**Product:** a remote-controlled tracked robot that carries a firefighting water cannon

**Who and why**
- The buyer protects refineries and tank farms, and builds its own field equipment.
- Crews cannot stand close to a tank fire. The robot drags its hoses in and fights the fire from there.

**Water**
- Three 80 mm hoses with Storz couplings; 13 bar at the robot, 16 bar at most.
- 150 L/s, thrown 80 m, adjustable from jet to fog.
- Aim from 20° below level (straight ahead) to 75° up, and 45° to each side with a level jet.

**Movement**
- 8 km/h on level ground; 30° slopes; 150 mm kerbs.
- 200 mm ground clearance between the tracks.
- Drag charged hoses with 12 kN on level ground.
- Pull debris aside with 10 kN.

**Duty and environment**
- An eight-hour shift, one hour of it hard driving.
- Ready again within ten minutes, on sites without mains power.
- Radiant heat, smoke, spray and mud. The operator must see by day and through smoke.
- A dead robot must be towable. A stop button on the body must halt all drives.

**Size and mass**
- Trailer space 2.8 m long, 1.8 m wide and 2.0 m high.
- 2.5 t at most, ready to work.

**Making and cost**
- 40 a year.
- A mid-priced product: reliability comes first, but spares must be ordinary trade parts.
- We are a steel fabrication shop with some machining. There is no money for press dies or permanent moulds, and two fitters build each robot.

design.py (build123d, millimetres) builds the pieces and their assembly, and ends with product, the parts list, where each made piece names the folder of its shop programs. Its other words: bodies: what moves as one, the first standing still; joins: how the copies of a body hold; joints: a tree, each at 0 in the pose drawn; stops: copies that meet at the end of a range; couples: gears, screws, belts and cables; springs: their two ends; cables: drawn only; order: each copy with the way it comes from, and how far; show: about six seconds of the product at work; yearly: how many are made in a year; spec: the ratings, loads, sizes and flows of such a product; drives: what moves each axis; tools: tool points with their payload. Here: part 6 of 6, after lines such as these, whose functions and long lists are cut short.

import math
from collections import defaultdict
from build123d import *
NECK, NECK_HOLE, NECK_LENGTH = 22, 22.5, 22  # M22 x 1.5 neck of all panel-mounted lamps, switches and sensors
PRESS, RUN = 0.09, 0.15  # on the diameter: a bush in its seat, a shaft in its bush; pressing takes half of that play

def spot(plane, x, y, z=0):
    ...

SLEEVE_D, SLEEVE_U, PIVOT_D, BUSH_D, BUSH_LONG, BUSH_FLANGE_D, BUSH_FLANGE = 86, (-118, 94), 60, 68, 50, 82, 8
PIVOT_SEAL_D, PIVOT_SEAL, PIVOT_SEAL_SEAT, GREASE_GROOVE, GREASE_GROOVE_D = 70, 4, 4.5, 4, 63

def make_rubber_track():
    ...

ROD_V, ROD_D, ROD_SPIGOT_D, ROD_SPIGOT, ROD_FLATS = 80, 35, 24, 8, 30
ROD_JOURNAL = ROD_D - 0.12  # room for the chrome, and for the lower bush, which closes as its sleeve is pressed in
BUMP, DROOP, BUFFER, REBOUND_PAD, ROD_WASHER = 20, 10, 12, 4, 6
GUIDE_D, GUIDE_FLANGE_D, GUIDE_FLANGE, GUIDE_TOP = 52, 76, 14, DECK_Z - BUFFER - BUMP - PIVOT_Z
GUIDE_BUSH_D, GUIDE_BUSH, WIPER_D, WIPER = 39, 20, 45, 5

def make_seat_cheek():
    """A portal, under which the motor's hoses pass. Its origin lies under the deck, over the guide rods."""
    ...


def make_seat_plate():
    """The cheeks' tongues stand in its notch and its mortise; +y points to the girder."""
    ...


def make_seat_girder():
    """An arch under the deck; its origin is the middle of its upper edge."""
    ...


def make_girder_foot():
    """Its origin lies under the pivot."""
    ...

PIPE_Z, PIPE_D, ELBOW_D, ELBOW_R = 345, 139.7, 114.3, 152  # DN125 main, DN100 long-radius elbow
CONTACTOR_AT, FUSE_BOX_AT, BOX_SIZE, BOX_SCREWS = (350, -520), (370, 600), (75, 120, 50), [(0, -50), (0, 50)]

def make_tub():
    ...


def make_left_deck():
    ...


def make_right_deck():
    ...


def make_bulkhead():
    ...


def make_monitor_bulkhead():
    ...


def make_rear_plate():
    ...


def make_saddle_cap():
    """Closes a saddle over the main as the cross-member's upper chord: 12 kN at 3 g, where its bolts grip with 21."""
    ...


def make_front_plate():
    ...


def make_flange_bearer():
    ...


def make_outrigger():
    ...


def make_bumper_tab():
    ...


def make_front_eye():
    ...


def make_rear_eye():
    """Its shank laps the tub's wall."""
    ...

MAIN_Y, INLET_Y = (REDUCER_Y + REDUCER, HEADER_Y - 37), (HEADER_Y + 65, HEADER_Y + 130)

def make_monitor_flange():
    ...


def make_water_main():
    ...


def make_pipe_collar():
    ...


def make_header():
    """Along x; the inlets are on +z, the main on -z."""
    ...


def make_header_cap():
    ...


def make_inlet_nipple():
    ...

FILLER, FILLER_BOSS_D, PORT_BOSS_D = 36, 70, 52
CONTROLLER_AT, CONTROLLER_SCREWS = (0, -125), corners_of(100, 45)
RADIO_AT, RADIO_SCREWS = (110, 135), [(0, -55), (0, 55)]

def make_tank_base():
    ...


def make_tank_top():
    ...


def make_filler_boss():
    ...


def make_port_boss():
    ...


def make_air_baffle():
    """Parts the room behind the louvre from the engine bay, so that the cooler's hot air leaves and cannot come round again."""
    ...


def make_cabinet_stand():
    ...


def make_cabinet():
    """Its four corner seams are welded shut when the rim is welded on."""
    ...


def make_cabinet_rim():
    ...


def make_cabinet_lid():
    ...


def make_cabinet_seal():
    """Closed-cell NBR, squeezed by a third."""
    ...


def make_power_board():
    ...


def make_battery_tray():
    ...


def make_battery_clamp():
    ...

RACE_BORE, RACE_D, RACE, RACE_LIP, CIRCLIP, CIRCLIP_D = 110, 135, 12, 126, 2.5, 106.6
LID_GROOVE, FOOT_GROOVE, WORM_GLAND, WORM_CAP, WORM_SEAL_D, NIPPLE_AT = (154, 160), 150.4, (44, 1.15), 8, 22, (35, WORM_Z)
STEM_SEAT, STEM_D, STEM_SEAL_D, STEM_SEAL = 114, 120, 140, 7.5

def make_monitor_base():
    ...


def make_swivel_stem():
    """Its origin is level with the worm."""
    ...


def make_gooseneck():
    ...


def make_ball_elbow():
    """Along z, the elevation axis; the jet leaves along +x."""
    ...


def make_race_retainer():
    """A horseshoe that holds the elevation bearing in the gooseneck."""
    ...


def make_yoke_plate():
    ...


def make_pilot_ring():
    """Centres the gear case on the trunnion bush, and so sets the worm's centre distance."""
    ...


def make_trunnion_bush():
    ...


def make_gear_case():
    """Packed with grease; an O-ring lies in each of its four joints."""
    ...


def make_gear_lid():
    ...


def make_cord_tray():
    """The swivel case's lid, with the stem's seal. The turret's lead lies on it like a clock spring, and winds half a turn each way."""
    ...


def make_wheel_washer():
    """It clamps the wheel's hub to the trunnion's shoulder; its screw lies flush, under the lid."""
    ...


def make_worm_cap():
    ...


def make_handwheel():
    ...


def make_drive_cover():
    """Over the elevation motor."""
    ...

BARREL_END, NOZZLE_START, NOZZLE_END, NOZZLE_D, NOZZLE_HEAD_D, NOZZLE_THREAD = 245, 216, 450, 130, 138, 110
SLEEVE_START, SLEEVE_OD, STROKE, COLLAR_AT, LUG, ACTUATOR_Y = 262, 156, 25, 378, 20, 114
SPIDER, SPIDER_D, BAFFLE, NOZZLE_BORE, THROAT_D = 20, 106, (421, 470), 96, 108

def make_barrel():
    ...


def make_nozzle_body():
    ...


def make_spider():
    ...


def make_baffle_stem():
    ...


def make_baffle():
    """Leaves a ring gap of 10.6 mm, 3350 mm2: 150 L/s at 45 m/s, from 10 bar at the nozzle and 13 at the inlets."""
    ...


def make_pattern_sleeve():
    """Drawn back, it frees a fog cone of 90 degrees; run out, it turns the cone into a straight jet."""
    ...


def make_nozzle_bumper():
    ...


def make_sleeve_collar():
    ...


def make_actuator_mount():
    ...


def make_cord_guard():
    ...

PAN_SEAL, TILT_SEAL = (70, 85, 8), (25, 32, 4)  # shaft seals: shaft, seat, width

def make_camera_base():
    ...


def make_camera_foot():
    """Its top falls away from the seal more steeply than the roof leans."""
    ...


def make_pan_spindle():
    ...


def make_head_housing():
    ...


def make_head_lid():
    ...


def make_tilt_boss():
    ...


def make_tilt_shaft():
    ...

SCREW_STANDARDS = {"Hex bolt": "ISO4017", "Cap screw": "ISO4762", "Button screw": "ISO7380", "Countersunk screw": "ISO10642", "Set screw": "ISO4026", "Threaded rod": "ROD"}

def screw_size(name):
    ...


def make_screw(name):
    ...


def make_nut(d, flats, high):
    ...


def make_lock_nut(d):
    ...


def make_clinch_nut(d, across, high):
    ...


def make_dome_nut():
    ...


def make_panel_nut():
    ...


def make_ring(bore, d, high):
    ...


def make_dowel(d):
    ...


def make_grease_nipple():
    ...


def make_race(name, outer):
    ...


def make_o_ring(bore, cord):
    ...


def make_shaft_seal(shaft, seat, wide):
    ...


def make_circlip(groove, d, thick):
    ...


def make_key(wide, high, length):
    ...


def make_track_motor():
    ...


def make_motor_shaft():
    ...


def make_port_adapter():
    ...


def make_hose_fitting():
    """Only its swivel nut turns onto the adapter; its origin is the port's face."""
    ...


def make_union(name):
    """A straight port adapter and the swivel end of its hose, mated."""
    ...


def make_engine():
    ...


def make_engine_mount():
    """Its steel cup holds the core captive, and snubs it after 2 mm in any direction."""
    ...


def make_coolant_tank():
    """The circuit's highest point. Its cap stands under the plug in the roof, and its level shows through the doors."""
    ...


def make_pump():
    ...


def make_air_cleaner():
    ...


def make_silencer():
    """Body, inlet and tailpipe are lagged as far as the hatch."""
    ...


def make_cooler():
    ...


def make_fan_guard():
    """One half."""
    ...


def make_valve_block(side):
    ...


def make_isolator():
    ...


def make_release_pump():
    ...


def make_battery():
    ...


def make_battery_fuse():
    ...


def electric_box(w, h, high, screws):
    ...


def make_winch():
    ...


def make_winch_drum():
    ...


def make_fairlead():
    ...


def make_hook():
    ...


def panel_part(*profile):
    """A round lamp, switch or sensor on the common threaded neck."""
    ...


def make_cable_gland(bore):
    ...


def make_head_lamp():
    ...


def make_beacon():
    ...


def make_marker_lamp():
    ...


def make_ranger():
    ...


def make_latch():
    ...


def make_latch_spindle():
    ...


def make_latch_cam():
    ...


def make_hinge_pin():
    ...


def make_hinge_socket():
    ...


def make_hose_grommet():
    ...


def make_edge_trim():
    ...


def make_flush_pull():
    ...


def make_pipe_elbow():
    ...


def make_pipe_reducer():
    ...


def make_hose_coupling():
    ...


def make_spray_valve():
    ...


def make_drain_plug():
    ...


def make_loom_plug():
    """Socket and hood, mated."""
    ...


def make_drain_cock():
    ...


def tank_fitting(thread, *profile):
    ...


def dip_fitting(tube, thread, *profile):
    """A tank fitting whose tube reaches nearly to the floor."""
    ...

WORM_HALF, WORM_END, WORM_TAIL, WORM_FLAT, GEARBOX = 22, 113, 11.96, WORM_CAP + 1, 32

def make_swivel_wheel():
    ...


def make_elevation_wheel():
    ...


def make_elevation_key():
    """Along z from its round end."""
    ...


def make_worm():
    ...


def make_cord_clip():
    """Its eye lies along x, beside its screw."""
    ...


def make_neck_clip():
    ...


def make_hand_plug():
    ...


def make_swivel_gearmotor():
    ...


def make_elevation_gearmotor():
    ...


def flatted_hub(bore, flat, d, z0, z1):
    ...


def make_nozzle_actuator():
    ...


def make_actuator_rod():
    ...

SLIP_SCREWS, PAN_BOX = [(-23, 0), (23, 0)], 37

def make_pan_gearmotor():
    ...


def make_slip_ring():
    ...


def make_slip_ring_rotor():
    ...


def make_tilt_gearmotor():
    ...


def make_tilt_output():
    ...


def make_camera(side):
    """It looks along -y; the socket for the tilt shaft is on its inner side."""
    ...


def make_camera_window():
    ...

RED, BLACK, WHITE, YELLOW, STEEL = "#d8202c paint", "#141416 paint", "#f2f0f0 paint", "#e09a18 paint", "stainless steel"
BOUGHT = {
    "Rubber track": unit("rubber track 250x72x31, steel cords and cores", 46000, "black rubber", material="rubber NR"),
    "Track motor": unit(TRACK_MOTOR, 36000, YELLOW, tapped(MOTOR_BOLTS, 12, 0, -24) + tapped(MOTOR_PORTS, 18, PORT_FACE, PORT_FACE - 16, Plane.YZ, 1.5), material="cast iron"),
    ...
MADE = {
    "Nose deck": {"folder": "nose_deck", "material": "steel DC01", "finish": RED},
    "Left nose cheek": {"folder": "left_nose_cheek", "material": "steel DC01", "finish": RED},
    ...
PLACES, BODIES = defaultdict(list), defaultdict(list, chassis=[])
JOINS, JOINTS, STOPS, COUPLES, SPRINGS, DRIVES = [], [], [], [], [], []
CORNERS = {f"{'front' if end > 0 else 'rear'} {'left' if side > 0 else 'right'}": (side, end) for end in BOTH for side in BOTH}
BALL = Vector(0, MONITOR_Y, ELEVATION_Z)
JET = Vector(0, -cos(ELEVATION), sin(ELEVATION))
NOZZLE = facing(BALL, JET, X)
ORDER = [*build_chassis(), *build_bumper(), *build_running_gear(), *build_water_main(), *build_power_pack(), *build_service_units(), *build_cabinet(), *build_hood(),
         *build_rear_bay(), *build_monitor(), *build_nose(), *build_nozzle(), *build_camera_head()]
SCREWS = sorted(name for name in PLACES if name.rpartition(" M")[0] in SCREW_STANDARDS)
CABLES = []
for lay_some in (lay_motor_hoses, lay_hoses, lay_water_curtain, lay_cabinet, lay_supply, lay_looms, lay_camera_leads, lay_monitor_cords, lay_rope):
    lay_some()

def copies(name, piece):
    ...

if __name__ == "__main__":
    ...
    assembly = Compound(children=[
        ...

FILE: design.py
        *copies("Seat plate", make_seat_plate()),  # Seat plate
        *copies("Seat cheek", make_seat_cheek()),  # Seat cheek
        *copies("Seat girder", make_seat_girder()),  # Seat girder
        *copies("Girder foot", make_girder_foot()),  # Girder foot
        *copies("Bulkhead", make_bulkhead()),  # Bulkhead
        *copies("Monitor bulkhead", make_monitor_bulkhead()),  # Monitor bulkhead
        *copies("Rear plate", make_rear_plate()),  # Rear plate
        *copies("Saddle cap", make_saddle_cap()),  # Saddle cap
        *copies("Front plate", make_front_plate()),  # Front plate
        *copies("Tub", make_tub()),  # Tub
        *copies("Left deck", make_left_deck()),  # Left deck
        *copies("Right deck", make_right_deck()),  # Right deck
        *copies("Flange bearer", make_flange_bearer()),  # Flange bearer
        *copies("Outrigger", make_outrigger()),  # Outrigger
        *copies("Bumper tab", make_bumper_tab()),  # Bumper tab
        *copies("Front eye", make_front_eye()),  # Front eye
        *copies("Rear eye", make_rear_eye()),  # Rear eye
        *copies("Monitor flange", make_monitor_flange()),  # Monitor flange
        *copies("Water main", make_water_main()),  # Water main
        *copies("Pipe collar", make_pipe_collar()),  # Pipe collar
        *copies("Header", make_header()),  # Header
        *copies("Header cap", make_header_cap()),  # Header cap
        *copies("Inlet nipple", make_inlet_nipple()),  # Inlet nipple
        *copies("Tank base", make_tank_base()),  # Tank base
        *copies("Tank top", make_tank_top()),  # Tank top
        *copies("Filler boss", make_filler_boss()),  # Filler boss
        *copies("Port boss", make_port_boss()),  # Port boss
        *copies("Air baffle", make_air_baffle()),  # Air baffle
        *copies("Cabinet stand", make_cabinet_stand()),  # Cabinet stand
        *copies("Cabinet", make_cabinet()),  # Cabinet
        *copies("Cabinet rim", make_cabinet_rim()),  # Cabinet rim
        *copies("Cabinet lid", make_cabinet_lid()),  # Cabinet lid
        *copies("Cabinet seal", make_cabinet_seal()),  # Cabinet seal
        *copies("Power board", make_power_board()),  # Power board
        *copies("Battery clamp", make_battery_clamp()),  # Battery clamp
        *copies("Battery tray", make_battery_tray()),  # Battery tray
        *copies("Monitor base", make_monitor_base()),  # Monitor base
        *copies("Swivel stem", make_swivel_stem()),  # Swivel stem
        *copies("Gooseneck", make_gooseneck()),  # Gooseneck
        *copies("Ball elbow", make_ball_elbow()),  # Ball elbow
        *copies("Race retainer", make_race_retainer()),  # Race retainer
        *copies("Yoke plate", make_yoke_plate()),  # Yoke plate
        *copies("Pilot ring", make_pilot_ring()),  # Pilot ring
        *copies("Trunnion bush", make_trunnion_bush()),  # Trunnion bush
        *copies("Gear case", make_gear_case()),  # Gear case
        *copies("Gear lid", make_gear_lid()),  # Gear lid
        *copies("Cord tray", make_cord_tray()),  # Cord tray
        *copies("Wheel washer", make_wheel_washer()),  # Wheel washer
        *copies("Worm cap", make_worm_cap()),  # Worm cap
        *copies("Handwheel", make_handwheel()),  # Handwheel
        *copies("Drive cover", make_drive_cover()),  # Drive cover
        *copies("Barrel", make_barrel()),  # Barrel
        *copies("Nozzle body", make_nozzle_body()),  # Nozzle body
        *copies("Spider", make_spider()),  # Spider
        *copies("Baffle stem", make_baffle_stem()),  # Baffle stem
        *copies("Baffle", make_baffle()),  # Baffle
        *copies("Pattern sleeve", make_pattern_sleeve()),  # Pattern sleeve
        *copies("Nozzle bumper", make_nozzle_bumper()),  # Nozzle bumper
        *copies("Sleeve collar", make_sleeve_collar()),  # Sleeve collar
        *copies("Actuator mount", make_actuator_mount()),  # Actuator mount
        *copies("Cord guard", make_cord_guard()),  # Cord guard
        *copies("Camera base", make_camera_base()),  # Camera base
        *copies("Camera foot", make_camera_foot()),  # Camera foot
        *copies("Pan spindle", make_pan_spindle()),  # Pan spindle
        *copies("Head housing", make_head_housing()),  # Head housing
        *copies("Head lid", make_head_lid()),  # Head lid
        *copies("Tilt boss", make_tilt_boss()),  # Tilt boss
        *copies("Tilt shaft", make_tilt_shaft()),  # Tilt shaft
        *copies("Rubber track", make_rubber_track()),  # Rubber track
        *copies("Track motor", make_track_motor()),  # Track motor
        *copies("Motor shaft", make_motor_shaft()),  # Motor shaft
        *copies("Hose fitting", make_hose_fitting()),  # Hose fitting
        *copies("Port adapter", make_port_adapter()),  # Port adapter
        *copies("Pilot union", make_union("Pilot union")),  # Pilot union
        *copies("Motor union", make_union("Motor union")),  # Motor union
        *copies("Pump union", make_union("Pump union")),  # Pump union
        *copies("Guide bush", make_ring(ROD_D + 0.1, GUIDE_BUSH_D + 0.05, GUIDE_BUSH)),  # Guide bush
        *copies("Rod wiper", make_ring(ROD_JOURNAL, WIPER_D + 0.05, WIPER)),  # Rod wiper
        *copies("Pivot seal", make_shaft_seal(PIVOT_D - RUN, PIVOT_SEAL_D, PIVOT_SEAL)),  # Pivot seal
        *copies("Bump buffer", make_ring(ROD_D - 1, GUIDE_D, BUFFER)),  # Bump buffer
        *copies("Rebound pad", make_ring(ROD_D - 1, GUIDE_D, REBOUND_PAD)),  # Rebound pad
        *copies("Rod washer", make_ring(17, 40, ROD_WASHER)),  # Rod washer
        *copies("Grease nipple", make_grease_nipple()),  # Grease nipple
        *copies("Engine", make_engine()),  # Engine
        *copies("Engine mount", make_engine_mount()),  # Engine mount
        *copies("Coolant tank", make_coolant_tank()),  # Coolant tank
        *copies("Pump", make_pump()),  # Pump
        *copies("Air cleaner", make_air_cleaner()),  # Air cleaner
        *copies("Silencer", make_silencer()),  # Silencer
        *copies("Cooler", make_cooler()),  # Cooler
        *copies("Fan guard", make_fan_guard()),  # Fan guard
        *copies("Valve block", make_valve_block(1)),  # Valve block
        *copies("Right valve block", make_valve_block(-1)),  # Right valve block
        *copies("Release pump", make_release_pump()),  # Release pump
        *copies("Suction filter", dip_fitting(32, FILLER, (54, 0), (54, 15), (90, 15, 4), (90, 130, 10))),  # Suction filter
        *copies("Tank sender", dip_fitting(12, NECK, (36, 0), (36, 16, 3))),  # Tank sender
        *copies("Drain plug", make_drain_plug()),  # Drain plug
        *copies("Return filter", dip_fitting(18, NECK, (36, 0), (36, 12), (76, 12, 4), (76, 100, 8))),  # Return filter
        *copies("Battery fuse", make_battery_fuse()),  # Battery fuse
        *copies("Drain cock", make_drain_cock()),  # Drain cock
        *copies("Latch spindle", make_latch_spindle()),  # Latch spindle
        *copies("Latch cam", make_latch_cam()),  # Latch cam
        *copies("Hinge pin", make_hinge_pin()),  # Hinge pin
        *copies("Hinge socket", make_hinge_socket()),  # Hinge socket
        *copies("Edge trim", make_edge_trim()),  # Edge trim
        *copies("Hose grommet", make_hose_grommet()),  # Hose grommet
        *copies("Filler cap", tank_fitting(FILLER, (64, 0), (64, 34, 5))),  # Filler cap
        *copies("Battery", make_battery()),  # Battery
        *copies("Controller", electric_box(225, 125, 45, CONTROLLER_SCREWS)),  # Controller
        *copies("Radio", electric_box(90, 130, 35, RADIO_SCREWS)),  # Radio
        *copies("Winch contactor", electric_box(*BOX_SIZE, BOX_SCREWS)),  # Winch contactor
        *copies("Fuse box", electric_box(*BOX_SIZE, BOX_SCREWS)),  # Fuse box
        *copies("Loom plug", make_loom_plug()),  # Loom plug
        *copies("Supply plug", panel_part((30, 0), (30, 30, 3))),  # Supply plug
        *copies("Breather", panel_part((28, 0), (28, 10, 2))),  # Breather
        *copies("Standoff", make_ring(3, 4.2, 8)),  # Standoff
        *copies("Winch", make_winch()),  # Winch
        *copies("Winch drum", make_winch_drum()),  # Winch drum
        *copies("Fairlead", make_fairlead()),  # Fairlead
        *copies("Hook", make_hook()),  # Hook
        *copies("Bumper lamp", panel_part((46, 0), (46, 5), (34, 9))),  # Bumper lamp
        *copies("Driving camera", panel_part((36, 0), (36, 4), (22, 8))),  # Driving camera
        *copies("Head lamp", make_head_lamp()),  # Head lamp
        *copies("Tail lamp", panel_part((80, 0), (80, 14), (60, 22))),  # Tail lamp
        *copies("Marker lamp", make_marker_lamp()),  # Marker lamp
        *copies("Beacon", make_beacon()),  # Beacon
        *copies("Ranger", make_ranger()),  # Ranger
        *copies("Weather sensor", panel_part((36, 0), (36, 80), (56, 80, 5), (56, 150, 4), (44, 154), (44, 168), (70, 172), (70, 200, 4))),  # Weather sensor
        *copies("Antenna", panel_part((30, 0), (30, 40), (18, 60), (14, 575, 2))),  # Antenna
        *copies("Stop button", panel_part((30, 0), (30, 14), (20, 14), (20, 22), (44, 22), (44, 36, 5))),  # Stop button
        *copies("Key switch", panel_part((32, 0), (32, 20, 2), (18, 20), (18, 34, 2))),  # Key switch
        *copies("Isolator", make_isolator()),  # Isolator
        *copies("Battery switch", panel_part((44, 0), (44, 16, 3), (26, 16), (26, 34, 3))),  # Battery switch
        *copies("Spray head", panel_part((32, 0), (32, 6), (14, 6), (14, 9), (30, 12))),  # Spray head
        *copies("Spray nozzle", panel_part((30, 0), (30, 5), (18, 9))),  # Spray nozzle
        *copies("Oil drain", panel_part((32, 0), (32, 10, 2))),  # Oil drain
        *copies("Cable gland", make_cable_gland(6.7)),  # Cable gland
        *copies("Earth gland", make_cable_gland(10.2)),  # Earth gland
        *copies("Hose gland", make_cable_gland(12.2)),  # Hose gland
        *copies("Panel nut", make_panel_nut()),  # Panel nut
        *copies("Door latch", make_latch()),  # Door latch
        *copies("Flush pull", make_flush_pull()),  # Flush pull
        *copies("Pipe elbow", make_pipe_elbow()),  # Pipe elbow
        *copies("Pipe cone", make_pipe_reducer()),  # Pipe cone
        *copies("Hose coupling", make_hose_coupling()),  # Hose coupling
        *copies("Spray valve", make_spray_valve()),  # Spray valve
        *copies("Worm", make_worm()),  # Worm
        *copies("Swivel wheel", make_swivel_wheel()),  # Swivel wheel
        *copies("Elevation wheel", make_elevation_wheel()),  # Elevation wheel
        *copies("Cord clip", make_cord_clip()),  # Cord clip
        *copies("Neck clip", make_neck_clip()),  # Neck clip
        *copies("Hand plug", make_hand_plug()),  # Hand plug
        *copies("Roof plug", make_hand_plug()),  # Roof plug
        *copies("Swivel gearmotor", make_swivel_gearmotor()),  # Swivel gearmotor
        *copies("Swivel output", flatted_hub(12, 5.02, 20, WORM_FLAT + 0.2, GEARBOX - 1)),  # Swivel output
        *copies("Elevation gearmotor", make_elevation_gearmotor()),  # Elevation gearmotor
        *copies("Elevation output", flatted_hub(12, 5.02, 20, WORM_FLAT + 0.2, GEARBOX - 1)),  # Elevation output
        *copies("Nozzle actuator", make_nozzle_actuator()),  # Nozzle actuator
        *copies("Actuator rod", make_actuator_rod()),  # Actuator rod
        *copies("Pan gearmotor", make_pan_gearmotor()),  # Pan gearmotor
        *copies("Pan output", flatted_hub(20, 8.52, 32, 1 - PAN_BOX, -1)),  # Pan output
        *copies("Tilt gearmotor", make_tilt_gearmotor()),  # Tilt gearmotor
        *copies("Tilt output", make_tilt_output()),  # Tilt output
        *copies("Slip ring", make_slip_ring()),  # Slip ring
        *copies("Slip ring rotor", make_slip_ring_rotor()),  # Slip ring rotor
        *copies("Daylight camera", make_camera(1)),  # Daylight camera
        *copies("Thermal camera", make_camera(-1)),  # Thermal camera
        *copies("Camera window", make_camera_window()),  # Camera window
        *copies("Thermal window", make_camera_window()),  # Thermal window
        *copies("Wheel bearing inner", make_race("Wheel bearing", outer=False)),  # Wheel bearing inner
        *copies("Wheel bearing outer", make_race("Wheel bearing", outer=True)),  # Wheel bearing outer
        *copies("Worm bearing inner", make_race("Worm bearing", outer=False)),  # Worm bearing inner
        *copies("Worm bearing outer", make_race("Worm bearing", outer=True)),  # Worm bearing outer
        *copies("Camera bearing inner", make_race("Camera bearing", outer=False)),  # Camera bearing inner
        *copies("Camera bearing outer", make_race("Camera bearing", outer=True)),  # Camera bearing outer
        *copies("Swivel bearing inner", make_race("Swivel bearing", outer=False)),  # Swivel bearing inner
        *copies("Swivel bearing outer", make_race("Swivel bearing", outer=True)),  # Swivel bearing outer
        *copies("Slew bearing inner", make_race("Slew bearing", outer=False)),  # Slew bearing inner
        *copies("Slew bearing outer", make_race("Slew bearing", outer=True)),  # Slew bearing outer
        *copies("Swivel seal", make_o_ring(105, 3)),  # Swivel seal
        *copies("Sleeve seal", make_o_ring(133, 3)),  # Sleeve seal
        *copies("Case seal", make_o_ring(145, 2)),  # Case seal
        *copies("Lid seal", make_o_ring(155, 2)),  # Lid seal
        *copies("Cap seal", make_o_ring(40, 1.5)),  # Cap seal
        *copies("Trunnion seal", make_o_ring(46.5, 2)),  # Trunnion seal
        *copies("Head seal", make_o_ring(128, 2)),  # Head seal
        *copies("Boss seal", make_o_ring(47, 2)),  # Boss seal
        *copies("Stem seal", make_shaft_seal(STEM_D, STEM_SEAL_D, STEM_SEAL)),  # Stem seal
        *copies("Worm seal", make_shaft_seal(12, WORM_SEAL_D, WORM_CAP - 1)),  # Worm seal
        *copies("Pan seal", make_shaft_seal(*PAN_SEAL)),  # Pan seal
        *copies("Tilt seal", make_shaft_seal(*TILT_SEAL)),  # Tilt seal
        *copies("Large circlip", make_circlip(CIRCLIP_D, 115, CIRCLIP)),  # Large circlip
        *copies("Small circlip", make_circlip(23.9, 30, 1.2)),  # Small circlip
        *copies("Motor key", make_key(14, 9, 63)),  # Motor key
        *copies("Elevation key", make_elevation_key()),  # Elevation key
        *copies("Nozzle seal", make_o_ring(107, 3)),  # Nozzle seal
        *copies("Wheel key", make_key(8, 7, 25)),  # Wheel key
        *copies("Nut M8", make_nut(8, 13, 6.8)),  # Nut M8
        *copies("Lock nut M8", make_lock_nut(8)),  # Lock nut M8
        *copies("Lock nut M12", make_lock_nut(12)),  # Lock nut M12
        *copies("Jam nut", make_nut(16, 24, 8)),  # Jam nut
        *copies("Weld nut", make_nut(8, 14, 6.5)),  # Weld nut
        *copies("Clinch nut M4", make_clinch_nut(4, 7.9, 2)),  # Clinch nut M4
        *copies("Clinch nut M6", make_clinch_nut(6, 11, 4)),  # Clinch nut M6
        *copies("Dome nut", make_dome_nut()),  # Dome nut
        *copies("Dowel", make_dowel(8)),  # Dowel
        *copies("Yoke dowel", make_dowel(10)),  # Yoke dowel
        *copies("Button screw M10x14", make_screw("Button screw M10x14")),  # Button screw M10x14
        *copies("Button screw M10x16", make_screw("Button screw M10x16")),  # Button screw M10x16
        *copies("Button screw M4x8", make_screw("Button screw M4x8")),  # Button screw M4x8
        *copies("Button screw M4x10", make_screw("Button screw M4x10")),  # Button screw M4x10
        *copies("Button screw M6x10", make_screw("Button screw M6x10")),  # Button screw M6x10
        *copies("Button screw M6x12", make_screw("Button screw M6x12")),  # Button screw M6x12
        *copies("Button screw M8x12", make_screw("Button screw M8x12")),  # Button screw M8x12
        *copies("Button screw M8x16", make_screw("Button screw M8x16")),  # Button screw M8x16
        *copies("Button screw M8x20", make_screw("Button screw M8x20")),  # Button screw M8x20
        *copies("Cap screw M10x35", make_screw("Cap screw M10x35")),  # Cap screw M10x35
        *copies("Cap screw M16x60", make_screw("Cap screw M16x60")),  # Cap screw M16x60
        *copies("Cap screw M3x8", make_screw("Cap screw M3x8")),  # Cap screw M3x8
        *copies("Cap screw M5x12", make_screw("Cap screw M5x12")),  # Cap screw M5x12
        *copies("Cap screw M5x16", make_screw("Cap screw M5x16")),  # Cap screw M5x16
        *copies("Cap screw M5x20", make_screw("Cap screw M5x20")),  # Cap screw M5x20
        *copies("Cap screw M5x30", make_screw("Cap screw M5x30")),  # Cap screw M5x30
        *copies("Cap screw M5x40", make_screw("Cap screw M5x40")),  # Cap screw M5x40
        *copies("Cap screw M5x45", make_screw("Cap screw M5x45")),  # Cap screw M5x45
        *copies("Cap screw M6x20", make_screw("Cap screw M6x20")),  # Cap screw M6x20
        *copies("Cap screw M6x25", make_screw("Cap screw M6x25")),  # Cap screw M6x25
        *copies("Cap screw M8x28", make_screw("Cap screw M8x28")),  # Cap screw M8x28
        *copies("Cap screw M8x30", make_screw("Cap screw M8x30")),  # Cap screw M8x30
        *copies("Cap screw M8x55", make_screw("Cap screw M8x55")),  # Cap screw M8x55
        *copies("Countersunk screw M8x25", make_screw("Countersunk screw M8x25")),  # Countersunk screw M8x25
        *copies("Hex bolt M10x16", make_screw("Hex bolt M10x16")),  # Hex bolt M10x16
        *copies("Hex bolt M10x25", make_screw("Hex bolt M10x25")),  # Hex bolt M10x25
        *copies("Hex bolt M12x25", make_screw("Hex bolt M12x25")),  # Hex bolt M12x25
        *copies("Hex bolt M12x30", make_screw("Hex bolt M12x30")),  # Hex bolt M12x30
        *copies("Hex bolt M12x35", make_screw("Hex bolt M12x35")),  # Hex bolt M12x35
        *copies("Hex bolt M16x25", make_screw("Hex bolt M16x25")),  # Hex bolt M16x25
        *copies("Hex bolt M16x35", make_screw("Hex bolt M16x35")),  # Hex bolt M16x35
        *copies("Hex bolt M16x40", make_screw("Hex bolt M16x40")),  # Hex bolt M16x40
        *copies("Hex bolt M16x45", make_screw("Hex bolt M16x45")),  # Hex bolt M16x45
        *copies("Hex bolt M16x70", make_screw("Hex bolt M16x70")),  # Hex bolt M16x70
        *copies("Hex bolt M6x12", make_screw("Hex bolt M6x12")),  # Hex bolt M6x12
        *copies("Hex bolt M8x12", make_screw("Hex bolt M8x12")),  # Hex bolt M8x12
        *copies("Hex bolt M8x20", make_screw("Hex bolt M8x20")),  # Hex bolt M8x20
        *copies("Hex bolt M8x45", make_screw("Hex bolt M8x45")),  # Hex bolt M8x45
        *copies("Set screw M6x35", make_screw("Set screw M6x35")),  # Set screw M6x35
        *copies("Set screw M6x8", make_screw("Set screw M6x8")),  # Set screw M6x8
        *copies("Threaded rod M8x200", make_screw("Threaded rod M8x200")),  # Threaded rod M8x200
    ])

DRIVE_ALL = [f"{name} drive" for name in CORNERS]
# Screws are of class 8.8 or A4-80. They, the dome nut and the nozzle are set with medium threadlocker.
BLACK_SCREWS = ("Button screw M10x16", "Button screw M8x20")
product = {
    "name": "Four-track diesel firefighting robot",
    "yearly": 40,
    "pieces": {**MADE, **BOUGHT, **{name: {"bought": f"{SCREW_STANDARDS[screw_size(name)[0]]} {name.split()[-1]}", "finish": "blackened steel" if name in BLACK_SCREWS else STEEL} for name in SCREWS}},
    "bodies": dict(BODIES),
    "joins": JOINS,
    "joints": JOINTS,
    "stops": STOPS,
    "couples": COUPLES,
    "springs": SPRINGS,
    "drives": DRIVES,
    "tools": [{"on": "Nozzle body-1", "at": list(BALL + JET * BAFFLE[1]), "payload_kg": 3}],  # the water in the barrel; the jet's reaction is under loads
    # Rails. All are 24 V, from two 12 V 60 Ah batteries in series and the 55 A alternator. Starter, fuse box and contactor return by
    # their earth straps; each other cable carries its own return.
    #   Battery, 250 A, 50 mm2: batteries - 250 A fuse on the plus pole - isolator - starter stud and fuse box. The isolator latches; it
    #     stays on the chassis, and the hood's battery switch works it by a thin plugged lead, which the isolator fuses at 5 A.
    #   Winch, 100 A, 16 mm2: fuse box - contactor - winch motor, 70 A. Board, 30 A, 6 mm2: fuse box - supply plug - J1.
    #   Key, 5 A (F2, key switch on J4): controller logic (J5), radio (J6), the stop loops, the coil of K2.
    #   Drives, 25 A for a peak of 23 (F1, relays K1 and K3 in series): the controller's power stage (J2). The stop button (J3) opens the plus
    #     of K1 and the minus of K3: fuel is cut, the pumps centre, the spring brakes close, and the winch and all motors stop. The controller
    #     reads the button and the link between the relays (J5), turns its outputs off too, and will not start on a stuck contact.
    #   Lamps, 7.5 A (F3, relay K2): beacon, marker and head lamp of each side and the bumper lamp (J7, J8), tail lamps (J9).
    # From the controller, through the three loom plugs, one cable each:
    #   engine (start, fuel solenoid, throttle, senders); each tank's sender; each pump's coils, 1.2 A; each valve block's brake and speed
    #   coils, 1.6 A; each spray valve, 0.4 A; the coils of the contactor; swivel motor and encoder, 6 A peak;
    #   elevation motor and encoder, 6 A peak, by the coiled cord, which loops on to the nozzle actuator, 1 A; pan motor and encoder;
    #   the slip ring, and from its rotor the tilt motor with its encoder and both cameras; ranger; weather sensor.
    # From the radio: CAN and video to the controller, the driving camera, two antennas.
    # Oil, 28 MPa: each pump feeds the valve block of one side, whose flow divider gives each of its two track motors half, whatever their
    #   grip. Charge pressure reaches each block by its pilot line, and from there the brakes and speed pistons. Each pump has its own
    #   suction hose and case drain; leak oil returns by the blocks, pump cases, cooler and filter. To tow it with the engine dead, the hand
    #   pump behind the hatch opens the four brakes and each block's bypass.
    # Coolant: engine - cooler - engine; the cooler vents to the expansion tank, which is filled through the roof and feeds the engine.
    "cables": CABLES,
    "order": ORDER,
    "show": [
        {"move": {**dict.fromkeys(DRIVE_ALL, 120), **{f"front {side} {joint}": to for side in ("left", "right") for joint, to in (("spring", BUMP), ("rock", -2.5))}}, "seconds": 1},
        {"move": {**dict.fromkeys(DRIVE_ALL, 240), **{f"front {side} {joint}": 0 for side in ("left", "right") for joint in ("spring", "rock")}, "tilt": 35}, "seconds": 1},
        {"light": True, "seconds": 0.3},
        {"move": {"swivel": 55, "elevation": 25, "pan": 55}, "seconds": 1.2},
        {"move": {"swivel": -55, "elevation": -15, "pan": -55, "pattern": STROKE}, "seconds": 1.6},
        {"move": {"swivel": 0, "elevation": 0, "pan": 0, "tilt": 0, "pattern": 0, "winch": 120}, "seconds": 1.2},
    ],
    "spec": {
        "size": [1600, 2280, None],
        "grams": 2200000,
        "volts": 24,
        "loads": [{"on": "Nozzle body-1", "newtons": 6700, "way": list(-JET), "at": list(BALL + JET * NOZZLE_END)}, {"in": "Water main-1", "bar": 16}, {"in": "Gooseneck-1", "bar": 16}],
        "flows": [{"of": "water", "bar": 16, "in": [0, INLET_Y[1] + 30, PIPE_Z], "out": list(spot(NOZZLE, 63, 0, 452))}],
    },
}
